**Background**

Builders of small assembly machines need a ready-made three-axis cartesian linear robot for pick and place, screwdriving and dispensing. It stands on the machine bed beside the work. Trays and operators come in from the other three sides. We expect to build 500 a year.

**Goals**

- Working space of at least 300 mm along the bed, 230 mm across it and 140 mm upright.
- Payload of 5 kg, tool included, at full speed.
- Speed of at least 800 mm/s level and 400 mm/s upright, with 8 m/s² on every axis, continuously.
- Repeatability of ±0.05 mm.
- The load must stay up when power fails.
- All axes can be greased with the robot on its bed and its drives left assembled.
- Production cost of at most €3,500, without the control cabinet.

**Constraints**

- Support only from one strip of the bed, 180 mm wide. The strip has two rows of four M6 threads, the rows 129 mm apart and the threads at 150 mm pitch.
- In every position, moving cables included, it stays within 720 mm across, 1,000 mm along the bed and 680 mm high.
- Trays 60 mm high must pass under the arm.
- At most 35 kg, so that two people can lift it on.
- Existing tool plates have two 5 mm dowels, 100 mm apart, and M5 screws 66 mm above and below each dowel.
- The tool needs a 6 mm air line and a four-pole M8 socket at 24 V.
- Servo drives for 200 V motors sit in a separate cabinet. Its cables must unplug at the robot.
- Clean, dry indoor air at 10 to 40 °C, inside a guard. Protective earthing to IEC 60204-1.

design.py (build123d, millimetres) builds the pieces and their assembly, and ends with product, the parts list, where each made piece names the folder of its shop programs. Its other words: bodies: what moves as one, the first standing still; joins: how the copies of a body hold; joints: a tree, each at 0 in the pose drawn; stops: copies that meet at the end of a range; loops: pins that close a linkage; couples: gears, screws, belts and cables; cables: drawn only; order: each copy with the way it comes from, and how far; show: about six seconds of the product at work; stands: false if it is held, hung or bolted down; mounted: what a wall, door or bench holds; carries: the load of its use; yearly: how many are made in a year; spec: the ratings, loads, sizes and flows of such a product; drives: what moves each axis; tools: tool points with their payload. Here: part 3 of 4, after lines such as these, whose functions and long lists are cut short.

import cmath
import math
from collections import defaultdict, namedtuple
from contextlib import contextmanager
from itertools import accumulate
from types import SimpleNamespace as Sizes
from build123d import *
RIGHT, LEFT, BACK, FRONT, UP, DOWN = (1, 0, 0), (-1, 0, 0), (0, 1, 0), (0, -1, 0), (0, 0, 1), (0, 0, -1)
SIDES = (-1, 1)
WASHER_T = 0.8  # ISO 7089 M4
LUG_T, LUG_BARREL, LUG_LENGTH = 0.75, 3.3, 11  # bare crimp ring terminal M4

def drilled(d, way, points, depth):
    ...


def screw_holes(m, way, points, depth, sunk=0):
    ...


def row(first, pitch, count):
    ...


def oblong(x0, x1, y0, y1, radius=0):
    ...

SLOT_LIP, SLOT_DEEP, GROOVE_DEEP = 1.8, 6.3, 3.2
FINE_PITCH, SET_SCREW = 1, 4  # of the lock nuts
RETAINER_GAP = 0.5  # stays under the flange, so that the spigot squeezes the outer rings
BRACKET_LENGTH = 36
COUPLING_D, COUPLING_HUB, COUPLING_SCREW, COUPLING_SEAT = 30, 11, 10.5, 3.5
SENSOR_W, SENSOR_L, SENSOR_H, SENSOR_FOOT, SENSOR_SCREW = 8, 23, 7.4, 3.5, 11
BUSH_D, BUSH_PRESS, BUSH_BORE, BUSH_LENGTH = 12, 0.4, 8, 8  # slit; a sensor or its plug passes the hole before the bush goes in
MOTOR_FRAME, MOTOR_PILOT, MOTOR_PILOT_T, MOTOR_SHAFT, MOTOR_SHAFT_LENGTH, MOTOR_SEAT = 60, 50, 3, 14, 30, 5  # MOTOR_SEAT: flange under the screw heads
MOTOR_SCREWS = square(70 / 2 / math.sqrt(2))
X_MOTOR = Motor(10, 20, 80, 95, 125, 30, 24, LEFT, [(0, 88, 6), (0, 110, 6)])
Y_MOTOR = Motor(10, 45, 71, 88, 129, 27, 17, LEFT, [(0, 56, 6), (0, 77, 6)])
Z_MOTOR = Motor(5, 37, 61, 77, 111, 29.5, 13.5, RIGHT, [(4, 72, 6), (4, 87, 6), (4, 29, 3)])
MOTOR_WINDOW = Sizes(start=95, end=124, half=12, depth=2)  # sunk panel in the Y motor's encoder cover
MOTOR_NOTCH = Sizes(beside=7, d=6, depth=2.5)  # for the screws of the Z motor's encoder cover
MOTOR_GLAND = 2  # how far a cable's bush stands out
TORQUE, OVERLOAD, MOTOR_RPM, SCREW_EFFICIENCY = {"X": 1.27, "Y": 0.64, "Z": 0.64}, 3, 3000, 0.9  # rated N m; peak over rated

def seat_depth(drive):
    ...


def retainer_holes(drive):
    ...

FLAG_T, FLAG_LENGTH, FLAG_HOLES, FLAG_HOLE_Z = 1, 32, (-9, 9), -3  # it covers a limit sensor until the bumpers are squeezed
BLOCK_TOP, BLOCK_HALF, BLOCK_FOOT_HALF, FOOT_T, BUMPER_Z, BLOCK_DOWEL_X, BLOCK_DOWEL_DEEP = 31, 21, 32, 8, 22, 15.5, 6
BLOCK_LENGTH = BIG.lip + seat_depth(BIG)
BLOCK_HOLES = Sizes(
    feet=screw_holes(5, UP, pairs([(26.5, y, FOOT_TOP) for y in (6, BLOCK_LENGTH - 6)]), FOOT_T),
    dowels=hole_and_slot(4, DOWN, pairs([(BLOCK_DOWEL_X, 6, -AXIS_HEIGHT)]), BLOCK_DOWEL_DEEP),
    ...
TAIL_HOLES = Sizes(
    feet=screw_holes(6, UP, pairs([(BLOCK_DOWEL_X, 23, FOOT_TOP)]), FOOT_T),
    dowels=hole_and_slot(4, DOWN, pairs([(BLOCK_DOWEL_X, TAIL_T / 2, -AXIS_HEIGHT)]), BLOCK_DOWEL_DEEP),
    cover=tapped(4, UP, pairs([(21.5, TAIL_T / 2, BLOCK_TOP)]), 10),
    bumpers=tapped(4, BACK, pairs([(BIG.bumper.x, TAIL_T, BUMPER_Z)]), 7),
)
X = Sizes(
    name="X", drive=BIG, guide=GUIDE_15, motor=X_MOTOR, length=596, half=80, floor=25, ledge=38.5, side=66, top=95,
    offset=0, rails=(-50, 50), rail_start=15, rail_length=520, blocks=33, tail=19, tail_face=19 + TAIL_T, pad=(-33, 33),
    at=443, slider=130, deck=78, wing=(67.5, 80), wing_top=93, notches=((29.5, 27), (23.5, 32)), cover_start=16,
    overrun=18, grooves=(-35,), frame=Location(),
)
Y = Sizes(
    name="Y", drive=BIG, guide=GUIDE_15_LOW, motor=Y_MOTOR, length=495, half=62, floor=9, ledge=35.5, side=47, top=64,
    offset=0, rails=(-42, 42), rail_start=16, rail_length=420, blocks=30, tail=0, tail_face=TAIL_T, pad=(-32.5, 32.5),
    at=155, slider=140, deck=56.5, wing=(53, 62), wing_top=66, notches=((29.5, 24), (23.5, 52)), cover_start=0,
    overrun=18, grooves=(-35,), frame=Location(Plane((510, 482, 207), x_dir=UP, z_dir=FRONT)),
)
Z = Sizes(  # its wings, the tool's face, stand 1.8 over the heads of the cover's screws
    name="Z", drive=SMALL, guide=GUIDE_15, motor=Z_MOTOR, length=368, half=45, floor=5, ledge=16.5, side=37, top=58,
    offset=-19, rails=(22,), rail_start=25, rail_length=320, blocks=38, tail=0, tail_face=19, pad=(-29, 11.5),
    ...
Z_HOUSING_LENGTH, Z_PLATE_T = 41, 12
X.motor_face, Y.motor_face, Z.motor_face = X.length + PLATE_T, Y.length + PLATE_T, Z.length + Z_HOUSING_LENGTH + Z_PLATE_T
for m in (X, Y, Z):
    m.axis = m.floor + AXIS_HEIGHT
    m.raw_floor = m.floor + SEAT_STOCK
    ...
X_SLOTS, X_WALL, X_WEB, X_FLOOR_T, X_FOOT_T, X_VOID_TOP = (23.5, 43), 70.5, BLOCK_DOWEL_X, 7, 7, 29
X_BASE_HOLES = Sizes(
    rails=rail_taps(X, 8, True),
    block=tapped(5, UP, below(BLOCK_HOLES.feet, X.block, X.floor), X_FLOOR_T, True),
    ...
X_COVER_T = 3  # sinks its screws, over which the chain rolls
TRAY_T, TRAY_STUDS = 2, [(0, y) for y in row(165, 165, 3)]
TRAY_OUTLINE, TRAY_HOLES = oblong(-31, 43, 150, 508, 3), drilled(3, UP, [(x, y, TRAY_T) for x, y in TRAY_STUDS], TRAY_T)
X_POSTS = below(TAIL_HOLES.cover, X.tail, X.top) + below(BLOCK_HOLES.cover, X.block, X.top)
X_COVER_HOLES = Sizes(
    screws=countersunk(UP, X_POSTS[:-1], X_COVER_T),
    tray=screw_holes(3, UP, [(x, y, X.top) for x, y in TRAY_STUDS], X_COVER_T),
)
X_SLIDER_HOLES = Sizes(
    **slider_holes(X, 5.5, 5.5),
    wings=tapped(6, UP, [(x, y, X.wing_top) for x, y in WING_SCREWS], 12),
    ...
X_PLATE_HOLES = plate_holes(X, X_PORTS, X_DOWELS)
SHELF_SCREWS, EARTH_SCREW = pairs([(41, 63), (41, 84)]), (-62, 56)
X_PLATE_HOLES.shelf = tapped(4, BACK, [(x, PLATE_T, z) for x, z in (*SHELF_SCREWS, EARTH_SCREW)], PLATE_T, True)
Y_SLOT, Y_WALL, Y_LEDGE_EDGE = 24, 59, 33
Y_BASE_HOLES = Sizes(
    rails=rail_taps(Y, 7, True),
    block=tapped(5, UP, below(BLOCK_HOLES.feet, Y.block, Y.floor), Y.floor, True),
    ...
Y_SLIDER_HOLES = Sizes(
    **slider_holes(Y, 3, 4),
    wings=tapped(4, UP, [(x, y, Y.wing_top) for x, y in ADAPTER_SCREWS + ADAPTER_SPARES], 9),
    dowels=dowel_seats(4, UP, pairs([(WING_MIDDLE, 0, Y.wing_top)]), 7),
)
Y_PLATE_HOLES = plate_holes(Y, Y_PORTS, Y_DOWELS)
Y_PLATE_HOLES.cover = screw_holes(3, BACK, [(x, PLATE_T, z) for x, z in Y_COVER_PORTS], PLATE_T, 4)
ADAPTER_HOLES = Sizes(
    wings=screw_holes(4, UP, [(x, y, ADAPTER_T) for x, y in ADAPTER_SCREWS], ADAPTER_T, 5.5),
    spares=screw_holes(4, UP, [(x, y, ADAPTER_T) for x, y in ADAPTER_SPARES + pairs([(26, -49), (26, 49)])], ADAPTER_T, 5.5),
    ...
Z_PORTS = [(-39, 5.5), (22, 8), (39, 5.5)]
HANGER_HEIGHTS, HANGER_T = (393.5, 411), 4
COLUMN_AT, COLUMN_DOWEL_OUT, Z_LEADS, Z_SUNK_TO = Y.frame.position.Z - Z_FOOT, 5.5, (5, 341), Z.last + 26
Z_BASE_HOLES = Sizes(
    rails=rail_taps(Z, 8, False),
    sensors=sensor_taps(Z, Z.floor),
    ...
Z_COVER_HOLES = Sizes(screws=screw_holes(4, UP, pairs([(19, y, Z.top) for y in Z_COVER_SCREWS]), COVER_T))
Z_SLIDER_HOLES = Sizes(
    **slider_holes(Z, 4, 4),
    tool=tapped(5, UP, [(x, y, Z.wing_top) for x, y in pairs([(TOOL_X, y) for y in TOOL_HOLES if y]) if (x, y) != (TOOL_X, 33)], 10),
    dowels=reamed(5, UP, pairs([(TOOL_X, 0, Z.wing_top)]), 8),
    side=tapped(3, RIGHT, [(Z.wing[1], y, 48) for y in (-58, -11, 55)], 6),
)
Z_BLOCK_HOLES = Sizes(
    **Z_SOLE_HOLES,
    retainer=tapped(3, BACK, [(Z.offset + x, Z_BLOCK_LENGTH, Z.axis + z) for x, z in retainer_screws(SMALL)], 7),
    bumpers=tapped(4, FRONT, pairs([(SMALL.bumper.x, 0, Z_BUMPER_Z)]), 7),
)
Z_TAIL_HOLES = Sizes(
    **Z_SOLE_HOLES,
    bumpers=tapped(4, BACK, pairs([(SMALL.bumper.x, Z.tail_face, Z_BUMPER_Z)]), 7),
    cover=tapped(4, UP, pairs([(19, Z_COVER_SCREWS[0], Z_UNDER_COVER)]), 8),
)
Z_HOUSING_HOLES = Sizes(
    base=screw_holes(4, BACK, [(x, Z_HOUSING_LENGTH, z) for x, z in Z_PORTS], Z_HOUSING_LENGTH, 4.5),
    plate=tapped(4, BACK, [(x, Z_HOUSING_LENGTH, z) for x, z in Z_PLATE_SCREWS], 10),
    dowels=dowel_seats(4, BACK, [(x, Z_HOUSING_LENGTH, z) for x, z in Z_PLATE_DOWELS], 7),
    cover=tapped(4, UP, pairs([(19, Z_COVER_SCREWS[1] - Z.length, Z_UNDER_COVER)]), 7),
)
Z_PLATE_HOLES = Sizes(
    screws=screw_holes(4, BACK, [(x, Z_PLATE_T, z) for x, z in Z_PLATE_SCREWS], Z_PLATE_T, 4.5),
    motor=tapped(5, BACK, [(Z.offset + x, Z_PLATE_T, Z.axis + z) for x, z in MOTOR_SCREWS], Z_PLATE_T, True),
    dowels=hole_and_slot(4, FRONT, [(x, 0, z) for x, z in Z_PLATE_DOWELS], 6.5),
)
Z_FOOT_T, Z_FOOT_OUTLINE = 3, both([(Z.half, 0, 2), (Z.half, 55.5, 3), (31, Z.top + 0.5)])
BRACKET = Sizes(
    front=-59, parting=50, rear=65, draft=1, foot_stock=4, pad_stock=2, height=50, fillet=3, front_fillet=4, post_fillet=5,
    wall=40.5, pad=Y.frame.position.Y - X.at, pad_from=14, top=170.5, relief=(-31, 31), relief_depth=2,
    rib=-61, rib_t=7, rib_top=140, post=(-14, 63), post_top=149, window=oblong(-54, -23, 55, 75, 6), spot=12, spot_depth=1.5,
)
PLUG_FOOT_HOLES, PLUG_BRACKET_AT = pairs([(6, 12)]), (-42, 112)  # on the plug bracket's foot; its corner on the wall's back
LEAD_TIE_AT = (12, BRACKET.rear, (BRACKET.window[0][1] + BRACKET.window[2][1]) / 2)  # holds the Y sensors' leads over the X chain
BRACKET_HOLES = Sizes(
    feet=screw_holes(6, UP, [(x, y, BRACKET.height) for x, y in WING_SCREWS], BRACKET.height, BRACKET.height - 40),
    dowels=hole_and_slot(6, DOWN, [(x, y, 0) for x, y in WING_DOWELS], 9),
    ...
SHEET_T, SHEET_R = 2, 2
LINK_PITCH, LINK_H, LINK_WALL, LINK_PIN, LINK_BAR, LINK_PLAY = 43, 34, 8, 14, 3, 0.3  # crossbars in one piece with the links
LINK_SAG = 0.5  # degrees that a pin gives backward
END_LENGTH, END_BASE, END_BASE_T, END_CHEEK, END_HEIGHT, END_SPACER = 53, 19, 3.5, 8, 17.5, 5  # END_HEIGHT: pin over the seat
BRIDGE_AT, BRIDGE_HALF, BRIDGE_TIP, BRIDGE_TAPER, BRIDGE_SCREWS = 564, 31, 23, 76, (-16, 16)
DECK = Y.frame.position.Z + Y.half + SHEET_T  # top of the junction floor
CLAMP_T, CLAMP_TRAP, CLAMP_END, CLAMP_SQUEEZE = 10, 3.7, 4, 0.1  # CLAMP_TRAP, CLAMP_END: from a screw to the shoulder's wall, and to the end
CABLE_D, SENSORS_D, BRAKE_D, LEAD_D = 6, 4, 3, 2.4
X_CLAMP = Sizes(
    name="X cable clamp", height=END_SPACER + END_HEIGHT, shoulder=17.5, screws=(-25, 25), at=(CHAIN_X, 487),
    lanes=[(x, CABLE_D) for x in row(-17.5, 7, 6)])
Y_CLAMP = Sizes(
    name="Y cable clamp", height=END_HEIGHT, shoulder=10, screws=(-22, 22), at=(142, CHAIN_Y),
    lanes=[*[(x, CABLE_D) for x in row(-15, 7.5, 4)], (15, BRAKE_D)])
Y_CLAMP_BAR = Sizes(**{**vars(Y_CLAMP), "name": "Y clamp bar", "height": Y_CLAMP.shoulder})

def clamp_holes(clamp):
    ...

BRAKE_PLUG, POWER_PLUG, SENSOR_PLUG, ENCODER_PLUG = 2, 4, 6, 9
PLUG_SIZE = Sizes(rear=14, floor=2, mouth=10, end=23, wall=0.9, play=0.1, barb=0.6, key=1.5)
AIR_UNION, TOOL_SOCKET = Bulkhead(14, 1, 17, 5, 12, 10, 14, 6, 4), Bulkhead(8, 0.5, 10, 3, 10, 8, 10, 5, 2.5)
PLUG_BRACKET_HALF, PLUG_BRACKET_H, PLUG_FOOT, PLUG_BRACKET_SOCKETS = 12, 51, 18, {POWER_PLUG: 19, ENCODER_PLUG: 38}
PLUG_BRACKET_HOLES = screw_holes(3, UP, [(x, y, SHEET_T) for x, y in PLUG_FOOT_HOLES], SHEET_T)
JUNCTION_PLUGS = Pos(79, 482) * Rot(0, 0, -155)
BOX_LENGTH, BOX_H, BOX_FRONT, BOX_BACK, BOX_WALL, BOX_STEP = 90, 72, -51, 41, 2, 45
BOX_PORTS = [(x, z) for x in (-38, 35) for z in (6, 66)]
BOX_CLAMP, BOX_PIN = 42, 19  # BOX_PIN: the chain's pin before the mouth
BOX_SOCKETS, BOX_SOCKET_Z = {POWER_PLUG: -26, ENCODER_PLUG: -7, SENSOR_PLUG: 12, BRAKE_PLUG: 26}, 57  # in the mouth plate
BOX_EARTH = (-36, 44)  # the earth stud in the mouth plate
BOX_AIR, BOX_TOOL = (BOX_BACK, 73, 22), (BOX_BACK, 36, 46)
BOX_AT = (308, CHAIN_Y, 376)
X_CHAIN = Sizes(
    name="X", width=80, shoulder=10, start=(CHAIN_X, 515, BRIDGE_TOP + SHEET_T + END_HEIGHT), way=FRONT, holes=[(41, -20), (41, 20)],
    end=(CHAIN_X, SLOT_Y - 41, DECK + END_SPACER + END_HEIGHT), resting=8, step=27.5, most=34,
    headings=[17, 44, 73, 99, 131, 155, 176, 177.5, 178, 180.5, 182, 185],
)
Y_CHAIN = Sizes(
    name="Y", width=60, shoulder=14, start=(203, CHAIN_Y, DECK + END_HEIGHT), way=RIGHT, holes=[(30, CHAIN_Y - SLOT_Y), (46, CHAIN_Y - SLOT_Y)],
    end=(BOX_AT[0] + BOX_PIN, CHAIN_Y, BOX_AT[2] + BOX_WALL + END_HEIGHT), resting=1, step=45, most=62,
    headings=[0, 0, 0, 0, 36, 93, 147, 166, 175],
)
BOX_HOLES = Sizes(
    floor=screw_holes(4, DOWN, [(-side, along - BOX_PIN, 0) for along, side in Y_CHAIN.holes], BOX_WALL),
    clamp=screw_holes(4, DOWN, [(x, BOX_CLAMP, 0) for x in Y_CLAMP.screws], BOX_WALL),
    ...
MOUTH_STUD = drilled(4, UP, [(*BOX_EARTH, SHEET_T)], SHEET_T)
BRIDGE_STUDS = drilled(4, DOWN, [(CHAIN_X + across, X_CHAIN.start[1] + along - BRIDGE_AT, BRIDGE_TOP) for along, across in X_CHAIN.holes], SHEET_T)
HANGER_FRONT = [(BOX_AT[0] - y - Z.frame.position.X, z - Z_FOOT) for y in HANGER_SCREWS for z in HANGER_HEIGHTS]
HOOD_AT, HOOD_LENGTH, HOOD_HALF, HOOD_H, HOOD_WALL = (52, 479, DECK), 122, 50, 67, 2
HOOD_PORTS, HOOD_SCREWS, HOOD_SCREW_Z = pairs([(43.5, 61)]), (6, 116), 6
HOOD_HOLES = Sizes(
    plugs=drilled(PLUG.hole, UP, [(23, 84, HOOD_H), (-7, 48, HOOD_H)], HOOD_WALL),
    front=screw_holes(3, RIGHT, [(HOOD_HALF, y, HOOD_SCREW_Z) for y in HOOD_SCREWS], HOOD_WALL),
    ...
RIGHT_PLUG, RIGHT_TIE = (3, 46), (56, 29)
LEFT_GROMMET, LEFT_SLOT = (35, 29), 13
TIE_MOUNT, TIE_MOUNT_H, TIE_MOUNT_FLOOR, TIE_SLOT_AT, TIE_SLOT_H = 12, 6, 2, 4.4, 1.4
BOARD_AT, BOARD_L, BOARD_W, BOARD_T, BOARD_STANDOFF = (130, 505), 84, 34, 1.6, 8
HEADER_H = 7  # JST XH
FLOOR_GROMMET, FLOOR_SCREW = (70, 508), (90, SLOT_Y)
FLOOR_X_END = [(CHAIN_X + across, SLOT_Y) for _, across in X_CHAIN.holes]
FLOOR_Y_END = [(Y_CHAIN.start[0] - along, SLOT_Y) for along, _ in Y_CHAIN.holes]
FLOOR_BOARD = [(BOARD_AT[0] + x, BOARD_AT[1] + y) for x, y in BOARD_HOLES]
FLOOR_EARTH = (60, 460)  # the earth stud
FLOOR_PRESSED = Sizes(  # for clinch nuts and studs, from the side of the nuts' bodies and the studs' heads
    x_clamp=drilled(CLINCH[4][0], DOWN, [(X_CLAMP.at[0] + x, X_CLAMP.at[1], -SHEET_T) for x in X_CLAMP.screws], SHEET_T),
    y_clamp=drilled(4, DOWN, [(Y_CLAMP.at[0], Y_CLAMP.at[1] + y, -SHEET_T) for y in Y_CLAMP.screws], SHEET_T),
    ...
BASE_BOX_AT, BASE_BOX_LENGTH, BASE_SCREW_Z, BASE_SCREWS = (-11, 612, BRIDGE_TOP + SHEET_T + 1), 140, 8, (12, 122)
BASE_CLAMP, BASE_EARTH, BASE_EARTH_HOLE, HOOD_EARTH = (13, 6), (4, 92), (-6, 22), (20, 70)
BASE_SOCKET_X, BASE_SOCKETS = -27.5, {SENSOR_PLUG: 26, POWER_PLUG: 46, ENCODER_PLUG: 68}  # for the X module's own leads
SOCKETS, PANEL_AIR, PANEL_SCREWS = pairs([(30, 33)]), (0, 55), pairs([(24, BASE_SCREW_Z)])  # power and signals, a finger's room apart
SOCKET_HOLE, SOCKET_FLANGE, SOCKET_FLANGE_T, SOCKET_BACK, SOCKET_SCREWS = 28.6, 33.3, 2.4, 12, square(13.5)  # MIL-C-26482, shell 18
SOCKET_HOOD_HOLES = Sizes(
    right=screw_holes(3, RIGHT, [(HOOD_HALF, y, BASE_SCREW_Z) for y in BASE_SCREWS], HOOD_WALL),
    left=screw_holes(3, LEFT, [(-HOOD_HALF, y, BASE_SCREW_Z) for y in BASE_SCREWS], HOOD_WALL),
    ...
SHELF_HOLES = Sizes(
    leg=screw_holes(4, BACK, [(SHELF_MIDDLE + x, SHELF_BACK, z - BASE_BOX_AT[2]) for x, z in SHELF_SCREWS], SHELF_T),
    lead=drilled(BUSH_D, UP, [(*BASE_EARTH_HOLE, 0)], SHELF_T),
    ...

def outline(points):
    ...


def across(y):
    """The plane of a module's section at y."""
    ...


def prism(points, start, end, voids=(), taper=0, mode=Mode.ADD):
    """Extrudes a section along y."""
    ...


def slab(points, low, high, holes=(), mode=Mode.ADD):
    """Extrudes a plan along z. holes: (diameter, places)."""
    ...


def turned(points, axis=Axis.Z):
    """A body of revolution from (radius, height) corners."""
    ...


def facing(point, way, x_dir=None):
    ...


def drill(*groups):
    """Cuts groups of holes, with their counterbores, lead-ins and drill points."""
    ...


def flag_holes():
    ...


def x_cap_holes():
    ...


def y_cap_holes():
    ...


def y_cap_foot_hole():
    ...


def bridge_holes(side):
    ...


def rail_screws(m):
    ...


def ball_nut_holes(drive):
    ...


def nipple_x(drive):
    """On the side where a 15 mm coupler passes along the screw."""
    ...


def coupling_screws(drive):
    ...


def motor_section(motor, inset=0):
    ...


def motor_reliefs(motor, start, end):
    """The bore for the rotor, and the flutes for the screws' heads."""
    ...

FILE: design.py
def stator_room(motor):
    """What the stator takes from the housings, which leaves them four lugs."""
    with BuildPart() as room:
        with BuildSketch(across(motor.front)):
            Circle(motor.half - 1)
            Rectangle(MOTOR_FRAME + 2, 24)
            Rectangle(24, MOTOR_FRAME + 2)
        extrude(amount=motor.front - motor.stator)
    return room.part


def make_motor_stator(motor):
    with BuildPart() as stator:
        add(turned([(0, motor.front), (motor.half - 1, motor.front), (motor.half - 1, motor.stator), (0, motor.stator)], Axis.Y))
        if motor is X_MOTOR:
            prism(motor_section(motor), motor.front + 3, motor.stator - 3)
        with Locations(facing((0, (motor.front + motor.stator) / 2, 0), BACK)):
            with PolarLocations(motor.half - 1, 4, start_angle=25):  # tie rods
                Cylinder(1.5, motor.stator - motor.front - 6)
        motor_reliefs(motor, motor.front, motor.stator)
    return stator.part


def make_motor_rear(motor):
    """Rear housing and encoder cover."""
    with BuildPart() as rear:
        prism(motor_section(motor), motor.stator - 3, motor.rear)
        add(stator_room(motor), mode=Mode.SUBTRACT)
        prism(motor_section(motor, 10), motor.rear, motor.rear + 2)
        prism(motor_section(motor), motor.rear + 2, motor.end - 2)
        prism(motor_section(motor), motor.end - 2, motor.end, taper=40)
        motor_reliefs(motor, motor.stator - 3, motor.end)
        add(turned([(0, motor.end - 10), (10, motor.end - 10), (10, motor.end), (0, motor.end)], Axis.Y))
        if motor is Y_MOTOR:
            w = MOTOR_WINDOW
            slab(oblong(-w.half, w.half, w.start, w.end, 1.5), motor.half - w.depth, motor.half, mode=Mode.SUBTRACT)
        if motor is Z_MOTOR:
            n = MOTOR_NOTCH
            with Locations(facing((0, motor.end, 0), BACK, RIGHT)):
                with GridLocations(2 * motor.half - n.d / 2, 2 * n.beside, 2, 2):
                    Hole(n.d / 2, n.depth)
    return rear.part


def lead_start(motor, k, out=MOTOR_GLAND):
    beside, y, _ = motor.leads[k]
    return Vector(0, y, beside) + Vector(motor.side) * (motor.half + out)


def make_motor_seals(motor):
    """The encoder cover's gasket and the bushes of the leads."""
    with BuildPart() as seals:
        prism(motor_section(motor, 1.5), motor.rear, motor.rear + 2, [motor_section(motor, 10)])
        motor_reliefs(motor, motor.rear, motor.rear + 2)
        for k, (_, _, d) in enumerate(motor.leads):
            with Locations(facing(lead_start(motor, k, 0), motor.side)):
                Cylinder(d / 2 + 3, MOTOR_GLAND, align=(Align.CENTER, Align.CENTER, Align.MIN))
        if motor is Z_MOTOR:  # its two upper leads share one plate
            with BuildSketch(Plane((lead_start(motor, 0, 0) + lead_start(motor, 1, 0)) / 2, x_dir=BACK, z_dir=motor.side)):
                RectangleRounded(29, 14, 2)
            extrude(amount=MOTOR_GLAND)
    return seals.part


def make_motor_rotor(motor):
    r = MOTOR_SHAFT / 2
    return turned([(0, -MOTOR_SHAFT_LENGTH), (r - 0.5, -MOTOR_SHAFT_LENGTH), (r, 0.5 - MOTOR_SHAFT_LENGTH), (r, motor.end - 10.1), (0, motor.end - 10.1)], Axis.Y)


def link_plate(width, outer, pivot, reach, edges=(-LINK_H / 2, LINK_H / 2)):
    """One side plate of a chain link, round about its pivot: an outer one with an eye, or an inner one with a pin."""
    split_at = width / 2 - LINK_WALL / 2
    low, high = (split_at + 0.1, width / 2) if outer else (width / 2 - LINK_WALL, split_at - 0.1)
    with BuildSketch(Plane.XY.offset(low), mode=Mode.PRIVATE) as plate:
        add(outline(oblong(*sorted((pivot, pivot + reach)), *edges)))
        with Locations((pivot, 0)):
            Circle(LINK_H / 2)
            if outer:
                Circle(LINK_PIN / 2, mode=Mode.SUBTRACT)
        if abs(reach) < LINK_PITCH:
            with Locations((LINK_PITCH - pivot, 0)):
                Circle(LINK_H / 2 + LINK_PLAY, mode=Mode.SUBTRACT)
    extrude(plate.sketch, amount=high - low)
    if not outer:
        r = LINK_PIN / 2 - 0.1
        with Locations((pivot, 0, 0)):
            add(turned([(0, high), (r, high), (r, width / 2 - 0.8), (r - 0.8, width / 2), (0, width / 2)]))


def make_chain_link(chain):
    """Eyes at the origin, pins at one pitch along x; it bends toward +y."""
    half, middle = chain.width / 2, LINK_PITCH / 2
    with BuildPart() as link:
        link_plate(chain.width, True, 0, LINK_PITCH - chain.shoulder)
        link_plate(chain.width, False, LINK_PITCH, chain.shoulder - LINK_PITCH)
        with Locations((middle, 0, half - LINK_WALL / 2)):
            Box(8, LINK_H, 1)
        with Locations((middle, LINK_H / 2 - LINK_BAR / 2, half / 2 - 1)):
            Box(16, LINK_BAR, half - 2)
        with Locations((middle, LINK_BAR / 2 - LINK_H / 2, half / 2 - 1)):
            Box(21, LINK_BAR, half - 2)
        with Locations((middle - 7, 4 - LINK_H / 2, half), (middle + 7, 4 - LINK_H / 2, half)):  # catches of the crossbar
            Box(3, 4, 4, mode=Mode.SUBTRACT)
        mirror(about=Plane.XY)
    return link.part


def chain_end_holes(chain, fixed):
    """Where the screw heads bear, in the end link's frame."""
    sign = -1 if fixed else 1
    return screw_holes(4, (0, -sign, 0), [(sign * along, sign * (END_HEIGHT - END_BASE_T), side) for along, side in chain.holes], END_BASE_T)


def make_chain_end(chain, fixed):
    """The fixed end has pins and stands on the outside of the bend, the moving end has eyes and stands on the inside."""
    sign = -1 if fixed else 1
    with BuildPart() as end:
        link_plate(chain.width, not fixed, 0, sign * END_LENGTH, sorted((sign * LINK_H / 2, -sign * END_CHEEK)))
        base = oblong(*sorted((sign * END_BASE, sign * END_LENGTH)), *sorted((sign * END_HEIGHT, sign * (END_HEIGHT - END_BASE_T))))
        slab(base, 0, chain.width / 2 - (LINK_WALL / 2 + 0.1) * fixed)
        mirror(about=Plane.XY)
        drill(chain_end_holes(chain, fixed))
        if fixed and chain is Y_CHAIN:
            drill(drilled(5, UP, [(0, 0, chain.width / 2)], LINK_WALL))
    return end.part


# ---------------------------------------------------------------- where each copy stands, and when it goes in

PLACES, BODIES = defaultdict(list), defaultdict(list)
JOINS, JOINTS, LOOPS, STOPS, COUPLES, DRIVES = [], [], [], [], [], []
STEPS = [[]]  # the order of assembly, and after it that of each group that is being built aside


def xyz(vector):
    return [round(c, 4) + 0.0 for c in Vector(vector)]


class Link:
    """Fits pieces to one body, in one frame."""

    def __init__(self, body, frame=Location()):
        self.body, self.frame = body, frame

    def __mul__(self, shift):
        return Link(self.body, self.frame * shift)

    def at(self, *point):
        return self * Pos(*point)

    def on(self, body):
        return Link(body, self.frame)

    def point(self, *point):
        return (self.frame * Pos(*point)).position

    def way(self, way):
        return self.point(*way) - self.frame.position

    def stand(self, name, *places):
        """Stands copies of a piece, and gives their names."""
        first = len(PLACES[name]) + 1
        PLACES[name] += [self.frame * place for place in places or [Location()]]
        names = [f"{name}-{k}" for k in range(first, len(PLACES[name]) + 1)]
        BODIES[self.body] += names
        return names

    def put(self, names, way, travel):
        STEPS[-1].append({"put": names, "from": xyz(self.way(way)), "travel": travel})
        return names

    def fit(self, name, way, travel, *places):
        return self.put(self.stand(name, *places), way, travel)

    def screws(self, holes, length, kind="Screw", travel=0, washers=False):
        sunk = holes.sink[1] if holes.sink else 0
        places = [facing(Vector(p) - Vector(holes.way) * sunk, holes.way) for p in holes.points]
        if washers:
            self.fit("Washer", holes.way, 10, *places)
            places = [place * Pos(0, 0, WASHER_T) for place in places]
        return self.fit(f"{kind} M{int(holes.d)}x{length}", holes.way, travel or length + sunk + 5, *places)

    def dowels(self, holes, length, host, deep=0):
        deep = deep or min(holes.depth - 0.5, length / 2 + 0.5)
        places = [facing(Vector(p) - Vector(holes.way) * deep, holes.way) for p in holes.points]
        join(self.fit(f"Dowel {round(holes.d)}x{length}", holes.way, length + 5, *places), host, "press")

    def nuts(self, m, way, points, corner=None):
        self.fit(f"Nut M{m}", way, 12, *[facing(p, way, corner) for p in points])

    def clinch_nuts(self, m, holes, host):
        join(self.fit(f"Clinch nut M{m}", holes.way, 8, *[facing(p, holes.way) for p in holes.points]), host, "press")

    def studs(self, length, holes, host):
        """Flush on the side that the holes enter."""
        join(self.fit(f"Stud M{holes.d}x{length}", holes.way, length + 5, *[facing(p, -Vector(holes.way)) for p in holes.points]), host, "press")

    def grommet(self, name, point, way, host, how="snap"):
        join(self.fit(name, way, 8, facing(point, way)), host, how)

    def bulkhead(self, name, wall):
        self.fit(name, UP, 20)
        self.fit(f"{name} nut", DOWN, 16, facing((0, 0, -wall), DOWN, RIGHT))


def join(names, host, how):
    JOINS.extend([name, host[0], how] for name in names)


@contextmanager
def aside(group, link, way, travel):
    """What is fitted inside is built aside, and then put in as one."""
    STEPS.append([])
    yield
    steps = STEPS.pop()
    STEPS[-1].append({"group": group, "steps": steps})
    link.put([f"@{group}"], way, travel)


def own(m, piece):
    """X and Y share the pieces of their drives."""
    return f"Z {piece}" if m is Z else piece.capitalize()


def stand_bearing(name, fixed, turning, y, screw):
    place = facing((0, y, 0), BACK)
    inner = turning.stand(f"{name} inner ring", place)
    join(inner, screw, "press")
    return inner + fixed.stand(f"{name} outer ring", place)


def fit_screw_set(m, fixed, moving, turning):
    """The ball screw with its nut, bracket, bearings and blocks. The links' frames lie on its axis."""
    d, half = m.drive, BRACKET_LENGTH / 2
    bracket, flange = moving.at(0, m.at), moving.at(0, m.at - half)
    screw, nut = turning.at(0, m.shoulder).stand(f"{m.name} ball screw"), flange.stand(f"{m.name} ball nut")
    fixed.put(screw + nut, UP, 60)
    flange.fit("Grease nipple", FRONT, 20, facing((nipple_x(d), -d.flange_t, 0), FRONT))
    bracket.fit(own(m, "nut bracket"), BACK, m.motor_face - m.at + 30)
    flange.screws(ball_nut_holes(d), 2 * d.flange_t)
    flag = bracket * Rot(0, 0, 90 - 90 * m.sensor_side) * Pos(d.bracket_half, 0)
    flag.fit("Sensor flag", RIGHT, 20)
    flag.screws(flag_holes(), 5, "Button screw")

    to_axis = Pos(-m.offset, 0, -m.axis) if m is Z else Location()
    block, tail = fixed.at(0, m.block) * to_axis, fixed.at(0, m.tail) * to_axis
    block.fit(own(m, "bearing block"), BACK, 90)
    for y in row(m.shoulder, d.fixed.width, 2):
        fixed.put(stand_bearing(own(m, "fixed bearing"), fixed, turning, y, screw), BACK, 70)
    retainer = fixed.at(0, m.shoulder + seat_depth(d) + RETAINER_GAP)
    retainer.fit(own(m, "retainer"), BACK, 50)
    retainer.screws(retainer_holes(d), 2 * d.retainer_t + 2)
    collar = turning.at(0, m.shoulder + 2 * d.fixed.width)
    collar.fit(own(m, "collar"), BACK, 50)
    lock = collar.at(0, d.collar_length)
    lock.fit(own(m, "lock nut"), BACK, 50)
    lock.fit("Set screw", UP, 30, Pos(0, d.lock_length / 2, d.fixed.bore / 2 + SET_SCREW))

    groove = m.shoulder - m.thread - d.tail.width
    fixed.put(stand_bearing(own(m, "tail bearing"), fixed, turning, groove, screw), FRONT, 30)
    join(turning.fit(own(m, "circlip"), FRONT, 15, facing((0, groove, 0), FRONT)), screw, "snap")
    tail.fit(own(m, "tail block"), FRONT, 60)
    ends = zip((tail, block), (Z_TAIL_HOLES, Z_BLOCK_HOLES) if m is Z else (TAIL_HOLES, BLOCK_HOLES))
    bumpers = [link.fit("X bumper" if m is X else own(m, "bumper"), holes.bumpers.way, 12, *[facing(p, holes.bumpers.way) for p in holes.bumpers.points]) for link, holes in ends]
    return screw, nut, bumpers


def fit_motor(m, fixed, turning, way):
    parts = [fixed.at(0, m.motor_face).stand(f"{m.name} motor {part}")[0] for part in MOTOR_PARTS]
    rotor = turning.at(0, m.motor_face).stand(f"{m.name} motor rotor")
    fixed.put(parts + rotor, way, 80)
    return rotor


def fit_motor_screws(m, fixed, kind):
    seats = [(x, m.motor_face + MOTOR_SEAT, z) for x, z in MOTOR_SCREWS]
    fixed.screws(screw_holes(5, BACK, seats, MOTOR_SEAT), 12, kind, m.motor.end + 10)


def fit_module(m, fixed, moving, slot_nuts=()):
    """Builds one module up to its cover, and lists its joints."""
    fixed, moving, turning = Link(fixed, m.frame), Link(moving, m.frame), Link(f"{m.name} screw", m.frame)
    fixed_axis, moving_axis, turning_axis = (link.at(m.offset, 0, m.axis) for link in (fixed, moving, turning))
    base, base_holes = fixed.fit(f"{m.name} base", UP, 100), BASE_HOLES[m.name]
    fixed.dowels(base_holes.supports, 10, base)
    if m is Z:
        fixed.dowels(base_holes.plumb, 10, base, Z.floor + COLUMN_DOWEL_OUT)
    for side, y, z in slot_nuts:
        fixed.fit("Slot nut", BACK, m.length - y + 20, facing((side * (m.half - SLOT_LIP), y, z), (side, 0, 0), BACK))

    fixed.fit("Sensor", UP, 70, *[Pos(m.sensor_x, y, m.floor) for y in m.sensors])
    fixed.screws(screw_holes(3, UP, [(m.sensor_x, y + SENSOR_SCREW, m.floor + SENSOR_FOOT) for y in m.sensors], SENSOR_FOOT), 8, "Button screw", 70)
    apart = {}
    for x in m.rails:
        rail = fixed.at(x, m.rail_start, m.seat)
        rail.fit(f"{m.name} rail", UP, 70)
        rail.screws(rail_screws(m), 4 * m.guide.screw)
        for end in reversed(SIDES):
            block = moving.fit(f"{m.name} guide block", FRONT, m.at + m.slider, Pos(x, m.at + end * m.blocks, m.seat) * Rot(0, 0, 90 - 90 * end))
            apart[block[0]] = xyz(fixed.way(BACK) * end * FLAG_LENGTH / 2)

    with aside(f"{m.name} screw set", fixed, UP, 90):
        screw, nut, bumpers = fit_screw_set(m, fixed_axis, moving_axis, turning_axis)
    STEPS[-1][-1]["aside"] = apart  # the guide blocks are slid apart to let the flag through
    if m is Z:
        fixed.screws(base_holes.blocks, 12)
        fixed.grommet("Lead grommet", base_holes.leads.points[0], DOWN, base, "press")
    else:
        fixed_axis.at(0, m.block).screws(BLOCK_HOLES.feet, 14, travel=70)
        fixed_axis.at(0, m.tail).screws(TAIL_HOLES.feet, 16, travel=70)

    slider, (holes, block_screw, bracket_screw) = moving.at(0, m.at), SLIDER_SCREWS[m.name]
    carriage = slider.fit(f"{m.name} slider", UP, 60)
    slider.screws(holes.blocks, block_screw, travel=35)
    slider.screws(holes.bracket, bracket_screw, travel=35)  # done up with the slider at the bearing block, so that the nut finds its place

    coupling = turning_axis.at(0, m.shoulder + m.drive.coupling_at)
    at_screw, at_motor = (screw_holes(3, UP, [p], COUPLING_SEAT) for p in coupling_screws(m.drive))
    if m is Z:
        housing, plate = fixed.at(0, m.length), fixed.at(0, m.length + Z_HOUSING_LENGTH)
        host = housing.fit("Z coupling housing", BACK, 60)
        housing.screws(Z_HOUSING_HOLES.base, 45)
        housing.dowels(Z_HOUSING_HOLES.dowels, 12, host)
        with aside("Z motor set", fixed, BACK, 60):
            rotor = fit_motor(m, fixed_axis, turning_axis, BACK)
            clamp = coupling.fit("Z coupling", FRONT, 40)
            coupling.screws(at_motor, 12, travel=45)
            plate.fit("Z motor plate", FRONT, 60)
            fit_motor_screws(m, fixed_axis, "Low head screw")
        plate.screws(Z_PLATE_HOLES.screws, 16)
        coupling.screws(at_screw, 12, travel=45)
    else:
        plate, plate_screws = fixed.at(0, m.length), PLATE_HOLES[m.name]
        clamp = coupling.fit("Coupling", BACK, 70)
        fixed.dowels(base_holes.dowels, 12, base)
        plate.grommet("Lead grommet", plate_screws.leads.points[0], BACK, plate.fit(f"{m.name} motor plate", BACK, 30), "press")
        plate.screws(plate_screws.screws, 12)
        rotor = fit_motor(m, fixed_axis, turning_axis, BACK)
        fit_motor_screws(m, fixed_axis, "Screw")
        for holes in (at_screw, at_motor):
            coupling.screws(holes, 12, travel=60)
    join(screw + rotor, clamp, "clamp")

    axis, middle = xyz(fixed.way(BACK)), xyz(fixed_axis.point(0, m.at))
    JOINTS.append({"name": m.name, "type": "slide", "on": fixed.body, "moves": moving.body, "at": middle, "axis": axis, "range": [m.first - m.at, m.last - m.at]})
    JOINTS.append({"name": turning.body, "type": "hinge", "on": fixed.body, "moves": turning.body, "at": middle, "axis": axis})
    STOPS.extend({"joint": m.name, "at": end - m.at, "between": [carriage[0], pair[0]]} for end, pair in zip((m.first, m.last), bumpers))
    COUPLES.append({"follows": turning.body, "drive": m.name, "ratio": -360 / m.drive.lead, "between": screw + nut, "unit": True})
    thrust = 2000 * math.pi * SCREW_EFFICIENCY * TORQUE[m.name] / m.drive.lead
    DRIVES.append({
        "joint": m.name, "by": [f"{m.name} motor stator-1", *rotor], "rated": round(thrust), "peak": round(OVERLOAD * thrust),
        "speed": MOTOR_RPM / 60 * m.drive.lead, "brake": m is Z})
    return fixed, slider


# ---------------------------------------------------------------- the chains
# A chain's plane is that of complex numbers: real along its fixed run, imaginary up, from its first free pin.


def pins_of(headings):
    return [0, *accumulate(cmath.rect(LINK_PITCH, math.radians(h)) for h in headings)]


def settled(headings, goal):
    """Bends the loop evenly until its last pin lies on the goal."""
    for _ in range(12):
        miss, angles = goal - pins_of(headings)[-1], [math.radians(h) for h in headings]
        a, b = (sum(1j * cmath.rect(LINK_PITCH, h) * math.sin(n * h) for h in angles) for n in (1, 2))
        p, q = ((u.conjugate() * v).imag / (a.conjugate() * b).imag for u, v in ((miss, b), (a, miss)))
        headings = [math.degrees(h + p * math.sin(h) + q * math.sin(2 * h)) for h in angles]
    return headings


def chain_plane(chain):
    return Location(Plane(Vector(chain.start) + Vector(chain.way) * chain.resting * LINK_PITCH, x_dir=chain.way, z_dir=Vector(chain.way).cross(Vector(UP))))


def chain_headings(chain, travel=0):
    """The heading of each free link when the axis has moved toward its motor by travel."""
    end = (chain_plane(chain).inverse() * Pos(chain.end)).position
    goal = complex(end.X - travel, end.Y)
    loops = ([min(max((k - s / 10) * chain.step, 0), 180) for k in range(len(chain.headings))] for s in range(-10, 70))
    loop = min(loops, key=lambda headings: abs(pins_of(headings)[-1].real - goal.real))
    share = min(abs(travel) / 60, 1)
    return settled([h + (rolled - h) * share for h, rolled in zip(chain.headings, loop)], goal)


def bends_of(headings):
    return [b - a for a, b in zip([0, *headings], headings)]


def chain_ends(chain, fixed, moving):
    plane = chain_plane(chain)
    return Link(fixed, plane * Pos(-chain.resting * LINK_PITCH, 0)), Link(moving, Pos(chain.end) * Location((0, 0, 0), plane.orientation) * Rot(0, 0, 180))


def fit_chain(chain, fixed_end, moving_end):
    """Snaps the links together between their ends, and gives the frame of each."""
    headings, plane, name = chain_headings(chain), chain_plane(chain), f"{chain.name} chain link"
    pins = pins_of(headings)
    links, before = [fixed_end.at(x, 0) for x in row(0, LINK_PITCH, chain.resting)], [f"{chain.name} chain fixed end-1"]
    for link in links:
        copy = link.stand(name)
        join(copy, before, "linked")
        before = copy
    axis, parent = xyz(fixed_end.way(UP)), fixed_end.body
    for k, (pin, heading, bend) in enumerate(zip(pins, headings, bends_of(headings)), 1):
        link = Link(f"{chain.name} link {k}", plane * Pos(pin.real, pin.imag) * Rot(0, 0, heading))
        link.stand(name)
        JOINTS.append({
            "name": f"{chain.name} pin {k}", "type": "hinge", "on": parent, "moves": link.body, "at": xyz(link.point(0, 0)), "axis": axis,
            "range": [round(-LINK_SAG - bend, 1), round(chain.most - bend, 1)], "limp": True})
        links, parent = [*links, link], link.body
    LOOPS.append({"between": [parent, moving_end.body], "at": xyz(chain.end), "axis": axis})
    STEPS[-1].extend({"put": [f"{name}-{k + 1}"], "in_place": "opened"} for k in range(len(links)))
    return links


def chain_move(chain, travel):
    pairs_of_bends = zip(bends_of(chain_headings(chain, travel)), bends_of(chain_headings(chain)))
    return {f"{chain.name} pin {k}": round(now - drawn, 2) for k, (now, drawn) in enumerate(pairs_of_bends, 1) if 1 < k < len(chain.headings)}


# ---------------------------------------------------------------- the robot, from the base out

FRAME, X_CAR, Y_CAR, Z_CAR = Link("frame"), Link("X carriage"), Link("Y carriage"), Link("Z carriage")
BODIES[FRAME.body] = []
MOTOR_PARTS = ("front housing", "stator", "rear housing", "seals")
SLIDER_SCREWS = {"X": (X_SLIDER_HOLES, 12, 16), "Y": (Y_SLIDER_HOLES, 8, 12), "Z": (Z_SLIDER_HOLES, 10, 12)}
BASE_HOLES, PLATE_HOLES = {"X": X_BASE_HOLES, "Y": Y_BASE_HOLES, "Z": Z_BASE_HOLES}, {"X": X_PLATE_HOLES, "Y": Y_PLATE_HOLES}
X_FIXED, X_MOVING = chain_ends(X_CHAIN, FRAME.body, X_CAR.body)
Y_FIXED, Y_MOVING = chain_ends(Y_CHAIN, X_CAR.body, Y_CAR.body)
BASE_BOX = FRAME.at(*BASE_BOX_AT)
Z_BOX = Y_CAR.at(*BOX_AT) * Rot(0, 0, 90)
HOOD = X_CAR.at(*HOOD_AT) * Rot(0, 0, -90)
X_CLAMPS = BASE_BOX.at(*BASE_CLAMP, X_CLAMP.height), X_CAR.at(*X_CLAMP.at, DECK + X_CLAMP.height)
Y_CLAMPS = X_CAR.at(*Y_CLAMP.at, DECK + Y_CLAMP.height) * Rot(0, 0, 90), Z_BOX.at(0, BOX_CLAMP, BOX_WALL + Y_CLAMP.height)
PANEL_FACE = BASE_BOX_LENGTH + SHEET_T
AIR_IN, AIR_OUT, TOOL_OUT = BASE_BOX * facing((PANEL_AIR[0], PANEL_FACE, PANEL_AIR[1]), BACK, RIGHT), *[Z_BOX * facing(p, RIGHT, BACK) for p in (BOX_AIR, BOX_TOOL)]
SHELF_LUGS = [BASE_BOX.at(*BASE_EARTH, k * LUG_T) * Rot(0, 0, turn) for k, turn in enumerate((-100, 120, 10))]
HOOD_LUG = BASE_BOX * facing((*HOOD_EARTH, HOOD_H - HOOD_WALL), DOWN, BACK)
PLATE_LUG = FRAME * facing((EARTH_SCREW[0], X.motor_face, EARTH_SCREW[1]), BACK, UP)
FLOOR_LUG, MOUTH_LUG = X_CAR * facing((*FLOOR_EARTH, DECK), UP, BACK), Z_BOX * facing((BOX_EARTH[0], 0, BOX_EARTH[1]), BACK, DOWN)
Y_PLUG_BRACKET = X_CAR * facing((PLUG_BRACKET_AT[0], X.at + BRACKET.parting, X.wing_top + PLUG_BRACKET_AT[1]), BACK, RIGHT)
Z_PLUG_BRACKET = X_CAR.at(0, 0, DECK) * JUNCTION_PLUGS
LEAD_MOUNT = X_CAR.at(0, X.at, X.wing_top) * facing(LEAD_TIE_AT, BACK, UP)
# Where each module's leads plug in, and where the Z motor's cables part in the junction box
PLUG_NAMES = {BRAKE_PLUG: "Brake lead", POWER_PLUG: "Motor lead", SENSOR_PLUG: "Sensor lead", ENCODER_PLUG: "Encoder lead"}
X_PLUGS = {ways: BASE_BOX * facing((BASE_SOCKET_X, y, 0), DOWN, FRONT) for ways, y in BASE_SOCKETS.items()}

Y_PLUGS, HOOD_PLUGS = (
    {ways: link * facing((0, 0, z), BACK, UP) for ways, z in PLUG_BRACKET_SOCKETS.items()} for link in (Y_PLUG_BRACKET, Z_PLUG_BRACKET))
Z_PLUGS = {ways: Z_BOX * facing((x, 0, BOX_SOCKET_Z), FRONT, RIGHT) for ways, x in BOX_SOCKETS.items()}


def fit_end_plate(link, name, y, way, ports, length, kind="Button screw"):
    """A sheet over the end of a section at y."""
    plate = (link * Location(across(y + SHEET_T * (way is BACK)))).fit(name, DOWN if way is BACK else UP, 20)
    link.screws(screw_holes(3, way, [(x, y + way[1] * SHEET_T, z) for x, z in ports], SHEET_T), length, kind)
    return plate


def fit_plugs(places, host):
    """Snaps the sockets into their panel, and plugs the leads in."""
    for ways, link in places.items():
        socket = link.fit(f"{PLUG_NAMES[ways]} socket", DOWN, 12)
        join(socket, host, "snap")
        join(link.fit(f"{PLUG_NAMES[ways]} plug", UP, 12), socket, "snap")


def fit_socket_shelf():
    """With the panel, its sockets and the earth stud."""
    with aside("socket shelf set", FRAME, BACK, 40):
        shelf = BASE_BOX.fit("Socket shelf", UP, 20)
        BASE_BOX.studs(12, SHELF_HOLES.earth, shelf)
        BASE_BOX.grommet("Lead grommet", SHELF_HOLES.lead.points[0], UP, shelf, "press")
        with aside("panel set", BASE_BOX, BACK, 30):
            (BASE_BOX * Location(across(PANEL_FACE))).fit("Socket panel", DOWN, 20)
            AIR_IN.bulkhead("Air union", SHEET_T)
            for name, (x, z) in zip(("Power socket", "Signal socket"), SOCKETS):
                socket = BASE_BOX * facing((x, PANEL_FACE, z), BACK, RIGHT)
                socket.fit(name, UP, 30)
                socket.screws(screw_holes(3, UP, [(a, b, SOCKET_FLANGE_T) for a, b in SOCKET_SCREWS], SOCKET_FLANGE_T), 10)
                socket.nuts(3, DOWN, [(a, b, -SHEET_T) for a, b in SOCKET_SCREWS])
        BASE_BOX.screws(screw_holes(3, BACK, [(x, PANEL_FACE, z) for x, z in PANEL_SCREWS], SHEET_T), 8, "Button screw")
        for lug in SHELF_LUGS:
            lug.fit("Earth lug", UP, 15)
        lug.nuts(4, UP, [(0, 0, LUG_T)])
    BASE_BOX.screws(SHELF_HOLES.leg, 10)
    PLATE_LUG.fit("Earth lug", UP, 10)
    PLATE_LUG.screws(screw_holes(4, UP, [(0, 0, LUG_T)], LUG_T), 8, washers=True)
    fit_plugs(X_PLUGS, shelf)


def fit_x_module():
    base, _ = fit_module(X, FRAME.body, X_CAR.body, [(side, BRIDGE_AT + y, X_SLOTS[1]) for side in SIDES for y in BRIDGE_SCREWS])
    base.fit("Cover spacer", UP, 30, *[Pos(x, y, X.axis + BLOCK_TOP) for x, y, _ in X_POSTS])
    with aside("X cover set", base, UP, 40):
        tray = base.at(0, 0, X.top).fit("Chain tray", UP, 20)
        base.at(0, 0, X.top).studs(10, TRAY_HOLES, tray)
        base.fit("X cover", DOWN, 30)
        base.nuts(3, DOWN, [(x, y, X.top - X_COVER_T) for x, y in TRAY_STUDS])
    base.screws(X_COVER_HOLES.screws, 10, "Countersunk screw")
    base.fit("X cap", FRONT, 40)
    base.screws(x_cap_holes(), 8)

    bridge = base.at(0, BRIDGE_AT)
    with aside("bridge set", base, UP, 80):
        bridge.studs(12, BRIDGE_STUDS, bridge.fit("Chain bridge", UP, 20))
    for side in SIDES:
        bridge.screws(bridge_holes(side), 8, "Button screw", washers=True)
    X_FIXED.fit("X chain fixed end", BACK, 40)
    X_FIXED.nuts(4, BACK, chain_end_holes(X_CHAIN, True).points)


def fit_tie_mount(mount, length):
    mount.fit("Tie mount", UP, 15)
    mount.screws(screw_holes(3, UP, [(0, 0, TIE_MOUNT_FLOOR)], TIE_MOUNT_FLOOR), length, "Button screw")


def fit_y_module():
    bracket = X_CAR.at(0, X.at, X.wing_top)
    X_CAR.at(0, X.at).dowels(X_SLIDER_HOLES.dowels, 16, ["X slider-1"])
    host = bracket.fit("XY bracket", UP, 100)
    bracket.screws(BRACKET_HOLES.feet, 50)
    bracket.dowels(BRACKET_HOLES.pins, 16, host)
    with aside("Y module", X_CAR, FRONT, 120):
        slot_nuts = [(1, Y.frame.position.X - x, Y_SLOT) for x, _ in sorted([*FLOOR_Y_END, FLOOR_SCREW, max(FLOOR_X_END)], reverse=True)]
        base, slider = fit_module(Y, X_CAR.body, Y_CAR.body, slot_nuts)
        base.fit("Y cover", UP, 30)
        base.fit("Y cap", FRONT, 40)
        base.screws(y_cap_holes(), 10, "Button screw")
        base.screws(y_cap_foot_hole(), 8)
        base.at(0, Y.length).screws(Y_PLATE_HOLES.cover, 10)
        slider.dowels(Y_SLIDER_HOLES.dowels, 12, ["Y slider-1"])
    bracket.screws(BRACKET_HOLES.wall_bolts, 20)
    bracket.screws(BRACKET_HOLES.post_bolts, 35)
    host = Y_PLUG_BRACKET.fit("Plug bracket", UP, 20)
    Y_PLUG_BRACKET.screws(PLUG_BRACKET_HOLES, 8)
    fit_plugs(Y_PLUGS, host)
    fit_tie_mount(LEAD_MOUNT, 8)
    return slider.at(0, 0, Y.wing_top)


def fit_z_module(adapter):
    with aside("Z module", Y_CAR, FRONT, 100):
        base, _ = fit_module(Z, Y_CAR.body, Z_CAR.body)
        base.fit("Z cover", UP, 30)
        base.screws(Z_COVER_HOLES.screws, 8, "Button screw")
        (base * Location(across(0))).fit("Z foot plate", UP, 20)
        base.screws(screw_holes(4, FRONT, [(x, -Z_FOOT_T, z) for x, z in Z_PORTS], Z_FOOT_T), 10, "Button screw")
        adapter.fit("Adapter", DOWN, 30)
        adapter.screws(ADAPTER_HOLES.column, 12)
        base.at(0, 0, -HANGER_T).fit("Box hanger", DOWN, 30)
        base.screws(screw_holes(4, DOWN, [(x, y, -HANGER_T) for x, y, _ in Z_BASE_HOLES.hanger.points], HANGER_T), 10)
    adapter.screws(ADAPTER_HOLES.wings, 12)

    with aside("cable box set", Y_CAR, BACK, 40):
        Z_BOX.fit("Cable box", UP, 20)
        mouth = Z_BOX * Location(across(0))
        with aside("mouth plate set", mouth, UP, 20):
            plate = mouth.fit("Box mouth plate", UP, 20)
            mouth.studs(12, MOUTH_STUD, plate)
            MOUTH_LUG.fit("Earth lug", UP, 15)
            MOUTH_LUG.nuts(4, UP, [(0, 0, LUG_T)])
        Z_BOX.screws(screw_holes(3, FRONT, [(x, -SHEET_T, z) for x, z in BOX_PORTS], SHEET_T), 8, "Button screw")
        Y_MOVING.fit("Y chain moving end", LEFT, 60)
        Z_BOX.screws(BOX_HOLES.floor, 12)
        Y_MOVING.nuts(4, FRONT, chain_end_holes(Y_CHAIN, False).points)
        AIR_OUT.bulkhead("Air union", BOX_WALL)
        TOOL_OUT.bulkhead("Tool socket", BOX_WALL)
    base.screws(screw_holes(4, UP, [(x, y, 0) for x, y in HANGER_FRONT], HANGER_T), 10)
    return plate


def fit_junction_floor():
    deck = X_CAR.at(0, 0, DECK)
    with aside("junction floor set", deck, UP, 40):
        floor = deck.fit("Junction floor", UP, 20)
        for m, holes in ((4, FLOOR_PRESSED.x_clamp), (3, FLOOR_PRESSED.front), (3, FLOOR_PRESSED.rear)):
            deck.clinch_nuts(m, holes, floor)
        deck.studs(35, FLOOR_PRESSED.y_clamp, floor)
        deck.studs(10, FLOOR_PRESSED.plugs, floor)
        deck.studs(12, FLOOR_PRESSED.earth, floor)
        FLOOR_LUG.fit("Earth lug", UP, 15)
        FLOOR_LUG.nuts(4, UP, [(0, 0, LUG_T)])
        deck.grommet("Grommet", (*FLOOR_GROMMET, 0), UP, floor)
        deck.fit("Standoff", UP, 20, *[Pos(x, y, 0) for x, y in FLOOR_BOARD])
        deck.screws(screw_holes(3, DOWN, [(x, y, -SHEET_T) for x, y in FLOOR_BOARD], SHEET_T), 5)
        deck.at(*BOARD_AT, BOARD_STANDOFF).fit("Junction board", UP, 20)
        deck.screws(screw_holes(3, UP, [(x, y, BOARD_STANDOFF + BOARD_T) for x, y in FLOOR_BOARD], BOARD_T), 5)
        bracket = Z_PLUG_BRACKET.fit("Plug bracket", UP, 20)
        Z_PLUG_BRACKET.nuts(3, UP, PLUG_BRACKET_HOLES.points)
    deck.screws(screw_holes(4, UP, [(*FLOOR_SCREW, 0)], SHEET_T), 8, "Button screw", washers=True)
    Y_FIXED.fit("Y chain fixed end", BACK, 40)
    Y_FIXED.screws(chain_end_holes(Y_CHAIN, True), 12, washers=True)
    Y_FIXED.screws(screw_holes(5, UP, [(0, 0, Y_CHAIN.width / 2)], LINK_WALL), 8, "Button screw")
    deck.fit("Chain spacer", UP, 20, *[Pos(x, y, 0) for x, y in FLOOR_X_END])
    X_MOVING.fit("X chain moving end", FRONT, 40)
    X_MOVING.screws(chain_end_holes(X_CHAIN, False), 16)
    deck.nuts(4, DOWN, [(*min(FLOOR_X_END), -SHEET_T)])
    return bracket


def close_clamps():
    """Each lower half goes under the laid cables, and the upper one over them."""
    lower = Rot(180, 0, 0)
    for link in X_CLAMPS:
        for half in (lower, Location()):
            link.fit(X_CLAMP.name, UP, 30, half)
        link.screws(clamp_holes(X_CLAMP), 45)
    in_hood, in_box = Y_CLAMPS
    in_hood.fit(Y_CLAMP.name, UP, 40, lower)
    in_hood.fit(Y_CLAMP_BAR.name, UP, 30)
    in_hood.nuts(4, UP, clamp_holes(Y_CLAMP).points)
    for half in (lower, Location()):
        in_box.fit(Y_CLAMP.name, BACK, BOX_LENGTH, half)
    in_box.nuts(4, UP, clamp_holes(Y_CLAMP).points, BACK)
    Z_BOX.screws(BOX_HOLES.clamp, 35)


def close_socket_box():
    with aside("socket hood set", BASE_BOX, UP, 70):
        hood = BASE_BOX.fit("Socket hood", UP, 20)
        BASE_BOX.studs(12, SOCKET_HOOD_HOLES.earth, hood)
        HOOD_LUG.fit("Earth lug", UP, 15)
        HOOD_LUG.nuts(4, UP, [(0, 0, LUG_T)])
        fit_end_plate(BASE_BOX, "Socket front plate", 0, FRONT, HOOD_PORTS, 8)
    BASE_BOX.screws(screw_holes(3, BACK, [(x, PANEL_FACE, z) for x, z in HOOD_PORTS], SHEET_T), 8, "Button screw")
    for holes in (SOCKET_HOOD_HOLES.right, SOCKET_HOOD_HOLES.left):
        BASE_BOX.screws(holes, 5)


def close_junction_box():
    left, right = (HOOD * facing((0, y, 0), BACK, LEFT) for y in (-SHEET_T, HOOD_LENGTH))
    with aside("hood set", HOOD, UP, 60):
        hood = HOOD.fit("Junction hood", UP, 20)
        for point in HOOD_HOLES.plugs.points:
            HOOD.grommet("Blind grommet", point, UP, hood)
        left_plate, right_plate = left.fit("Junction left plate", DOWN, 20), right.fit("Junction right plate", UP, 20)
        for y, way in ((-SHEET_T, FRONT), (HOOD_LENGTH + SHEET_T, BACK)):
            HOOD.screws(screw_holes(3, way, [(x, y, z) for x, z in HOOD_PORTS], SHEET_T), 8)
        right.grommet("Blind grommet", (*RIGHT_PLUG, SHEET_T), UP, right_plate)
    left.grommet("Grommet", (*LEFT_GROMMET, 0), DOWN, left_plate)
    for holes in (HOOD_HOLES.front, HOOD_HOLES.rear):
        HOOD.screws(holes, 5)
    ear, flange = right.at(*RIGHT_TIE, SHEET_T), X_CAR.at(0, -SHEET_T, DECK) * facing(FLOOR_PRESSED.front.points[-1], FRONT, RIGHT)
    for mount, length in ((ear, 8), (flange, 5)):
        fit_tie_mount(mount, length)
    ear.nuts(3, DOWN, [(0, 0, -SHEET_T)])


fit_x_module()
MOUTH_PLATE = fit_z_module(fit_y_module())
fit_socket_shelf()
HOOD_BRACKET = fit_junction_floor()
X_LINKS, Y_LINKS = fit_chain(X_CHAIN, X_FIXED, X_MOVING), fit_chain(Y_CHAIN, Y_FIXED, Y_MOVING)
close_clamps()
fit_plugs(HOOD_PLUGS, HOOD_BRACKET)
fit_plugs(Z_PLUGS, MOUTH_PLATE)
fit_end_plate(Z_BOX, "Box lid", BOX_LENGTH, BACK, BOX_PORTS, 8)
close_junction_box()
close_socket_box()

# ---------------------------------------------------------------- cables
# Each chain takes a harness that is made up beforehand and laid into its opened links; each module's leads end in plugs.

CABLES = []
BEND = 3.1  # the radius of every bend, in diameters


def passing(link, point, way):
    """A point of a cable, in a link's frame."""
    return [link.body, xyz(link.point(*point)), xyz(link.way(way).normalized())]


def run(link, *stations):
    return [passing(link, *station) for station in stations]


def laid(link, points, d, shift=(0, 0, 0)):
    """The points of a cable that follows a line with rounded corners."""
    points = [Vector(p) + Vector(shift) for p in points]
    ways = [(b - a).normalized() for a, b in zip(points, points[1:])]
    stations = [(points[0], ways[0])]
    for corner, come, go in zip(points[1:], ways, ways[1:]):
        back = BEND * d * math.tan(math.radians(come.get_angle(go)) / 2)
        stations += [(corner - come * back, come), (corner + go * back, go)]
    return run(link, *stations, (points[-1], ways[-1]))


def turned_round(points):
    return [[body, point, [0.0 - c for c in way]] for body, point, way in reversed(points)]


def cable(d, *runs, finish="black rubber"):
    """Between two runs may stand a way: (how far the cable goes straight on, its corners, how far it comes straight in)."""
    points = []
    for k, part in enumerate(runs):
        if isinstance(part, tuple):
            (body, start, go), (_, end, come), (out, *bends, back) = points[-1], runs[k + 1][0], part
            part = laid(Link(body), [start, Vector(start) + Vector(go) * out, *bends, Vector(end) - Vector(come) * back, end], d)
        for point in part:
            if not points or math.dist(point[1], points[-1][1]) > 0.5:
                points.append(point)
    CABLES.append({"d": d, "finish": finish, "through": points})


def through_chain(links, fixed_end, moving_end, lane):
    """lane: toward the right in the X chain, toward the back in the Y chain."""
    stations = [(fixed_end, -END_BASE), *[(link, LINK_PITCH / 2) for link in links], (moving_end, END_BASE)]
    return [passing(link, (x, 0, -lane), RIGHT) for link, x in stations]


def through_clamp(clamp, lane, way):
    return [passing(clamp, Vector(lane, 0, 0) + Vector(way) * end * CLAMP_T / 2, way) for end in SIDES]


def from_bulkhead(link, size):
    return run(link, ((0, 0, -size.back), DOWN))


def from_panel(name):
    if name == "air":
        return from_bulkhead(AIR_IN, AIR_UNION)
    which, x, z = PANEL_PINS[name]
    return run(BASE_BOX, ((SOCKETS[which][0] + x, PANEL_FACE - SOCKET_BACK, SOCKETS[which][1] + z), FRONT))


def up_x_chain(name):
    """From the panel to the clamp on the arm."""
    x = X_CLAMP.lanes[X_LANES.index(name)][0]
    chain = through_clamp(X_CLAMPS[0], x, FRONT) + through_chain(X_LINKS, X_FIXED, X_MOVING, x) + through_clamp(X_CLAMPS[1], x, BACK)
    return from_panel(name), IN_SOCKET_BOX[name], chain, BEHIND_ARM[name]


def into_hood(name):
    y, z, rise = IN_GROMMET[name]
    return run(X_CAR, ((HOOD_AT[0] - SHEET_T / 2, HOOD_AT[1] + LEFT_GROMMET[0] + y, DECK + LEFT_GROMMET[1] + z), (1, 0, rise)))


def up_y_chain(name):
    """From the junction box through both clamps, and round in the cable box."""
    y = Y_CLAMP.lanes[Y_LANES.index(name)][0]
    chain = through_clamp(Y_CLAMPS[0], y, FRONT) + through_chain(Y_LINKS, Y_FIXED, Y_MOVING, y) + through_clamp(Y_CLAMPS[1], y, BACK)
    return TO_Y_CHAIN[name], chain, IN_CABLE_BOX[name]


def into_socket(link, beside=0):
    return run(link, ((beside, 0, -PLUG_SIZE.rear), UP))


def from_plug(link, x=0, y=0):
    return run(link, ((x, y, PLUG_SIZE.end), UP))


def into_motor(m, link, k, way=None):
    axis = Link(link.body, m.frame).at(m.offset, m.motor_face, m.axis)
    return run(axis, (lead_start(m.motor, k), way or -Vector(m.motor.side)))


def from_lug(lug):
    return run(lug, ((LUG_LENGTH, 0, LUG_BARREL / 2), RIGHT))


def at_header(place, way):
    return run(X_CAR.at(*BOARD_AT, DECK), ((*place, BOARD_STANDOFF + BOARD_T + HEADER_H), way))


def from_sensor(m, link, k):
    """Along the floor of the base, beside the nut bracket, and out at the motor end. The long lead lies in the groove."""
    base, y, z = Link(link.body, m.frame), m.sensors[k] + SENSOR_L - SENSOR_W / 2, m.raw_floor + LEAD_D / 2 + 0.1
    start, sunk = run(base, ((m.sensor_x, y, m.floor + SENSOR_FOOT / 2), BACK)), m.floor - GROOVE_DEEP + LEAD_D / 2 + 0.1
    if m is Z:
        (x, along), over = Z_LEADS, BUSH_LENGTH + 6.5
        # On Z the home sensor's lead has a groove too, and both stay sunk until they are past the nut bracket's way
        floor = [(y + 20, z), (y + 32, sunk), (Z_SUNK_TO, sunk), (Z_SUNK_TO + 12, z)] if k < len(m.grooves) else []
        lane = run(base, *[((m.grooves[k], ahead, height), BACK) for ahead, height in floor])
        return start + lane + laid(base, [(x, along - 14, over), (x, along, over), (x, along, -2)], LEAD_D, TRIO[k])
    stacked, past, (out_x, _, out_z) = z + (LEAD_D + 0.1) * k, m.block + BLOCK_LENGTH, PLATE_HOLES[m.name].leads.points[0]
    before = [[(y + 18, z), (y + 34, sunk), (m.block - 20, sunk)], [(y + 18, z), (m.block - 20, z)], []][k]
    floor = [*before, (m.block + 2, stacked), (past, stacked)]
    rise = [(-29, past + 21, m.floor + 12), (-29, m.length - 25, out_z), (out_x, m.length - 9, out_z), (out_x, m.motor_face + 2, out_z)]
    return start + run(base, *[((m.grooves[0], along, at), BACK) for along, at in floor]) + laid(base, rise, LEAD_D, TRIO[k])


# The cables' ways inside the modules
X_LANES, Y_LANES = ("Y power", "Y encoder", "trunk", "air", "Z encoder", "Z power"), ("Z power", "Z encoder", "air", "signals", "brake")
TRIO = [(-1.2, -1.2, -1.2), (1.2, 1.2, -1.2), (1.2, -1.2, 1.2)]  # three sensor leads lie side by side whichever way they run
POWER, SIGNAL = 0, 1
PANEL_PINS = {
    "X power": (POWER, -7, 4), "Y power": (POWER, 5, -5), "Z power": (POWER, 5, 5), "earth": (POWER, -3, -9),
    "X encoder": (SIGNAL, -4, 5), "Y encoder": (SIGNAL, -8, -3), "Z encoder": (SIGNAL, 8, -3), "trunk": (SIGNAL, 0, -7), "X sensors": (SIGNAL, 5, 6)}
IN_GROMMET = {"Z power": (-3.1, -3.1, 0), "Z encoder": (-3.1, 3.1, 0.2), "air": (3.1, -3.1, 0), "trunk": (3.1, 3.1, 0.1)}  # place and slope
IN_SOCKET_BOX = {
    "X power": (30, 23),
    "X encoder": (15, 33),
    "X sensors": (23, 36),
    "Y power": (30, 30),
    "Y encoder": (30, 30),
    "Z power": (15, (19, 665, 134), 12),
    "Z encoder": (39, 30),
    "trunk": (30, 30),
    "air": (40, (7, 662, 142), 12),
}
UNDER_SHELF = {
    "X power": (68, (-55, 692, 8), 23),
    "X encoder": (68, (-55, 714, 8), 23),
}
BEHIND_ARM = {
    "Y power": (20, 13),
    "Y encoder": (39, 13),
    "Z power": (18, 2),
    "Z encoder": (11, 19),
    "air": (26, 8),
    "trunk": (6, (6, 526, 305), 3),
}
TO_Y_MOTOR = {
    "Y power": (23, 19),
    "Y encoder": (29, (-48, 488, 154), 25),
}
IN_HOOD = {
    "Z power": (10, 7),
    "Z encoder": (14, 5),
    "trunk": (20, 20),
}
TO_Y_CHAIN = {
    "Z power": (15, 15),
    "Z encoder": (15, 8),
    "air": (30, (97, 511, 305), (104, 461, 297), 10),
    "signals": (38, (108, 480, 326), 29),
    "brake": (30, (118, 484, 318), 17),
}
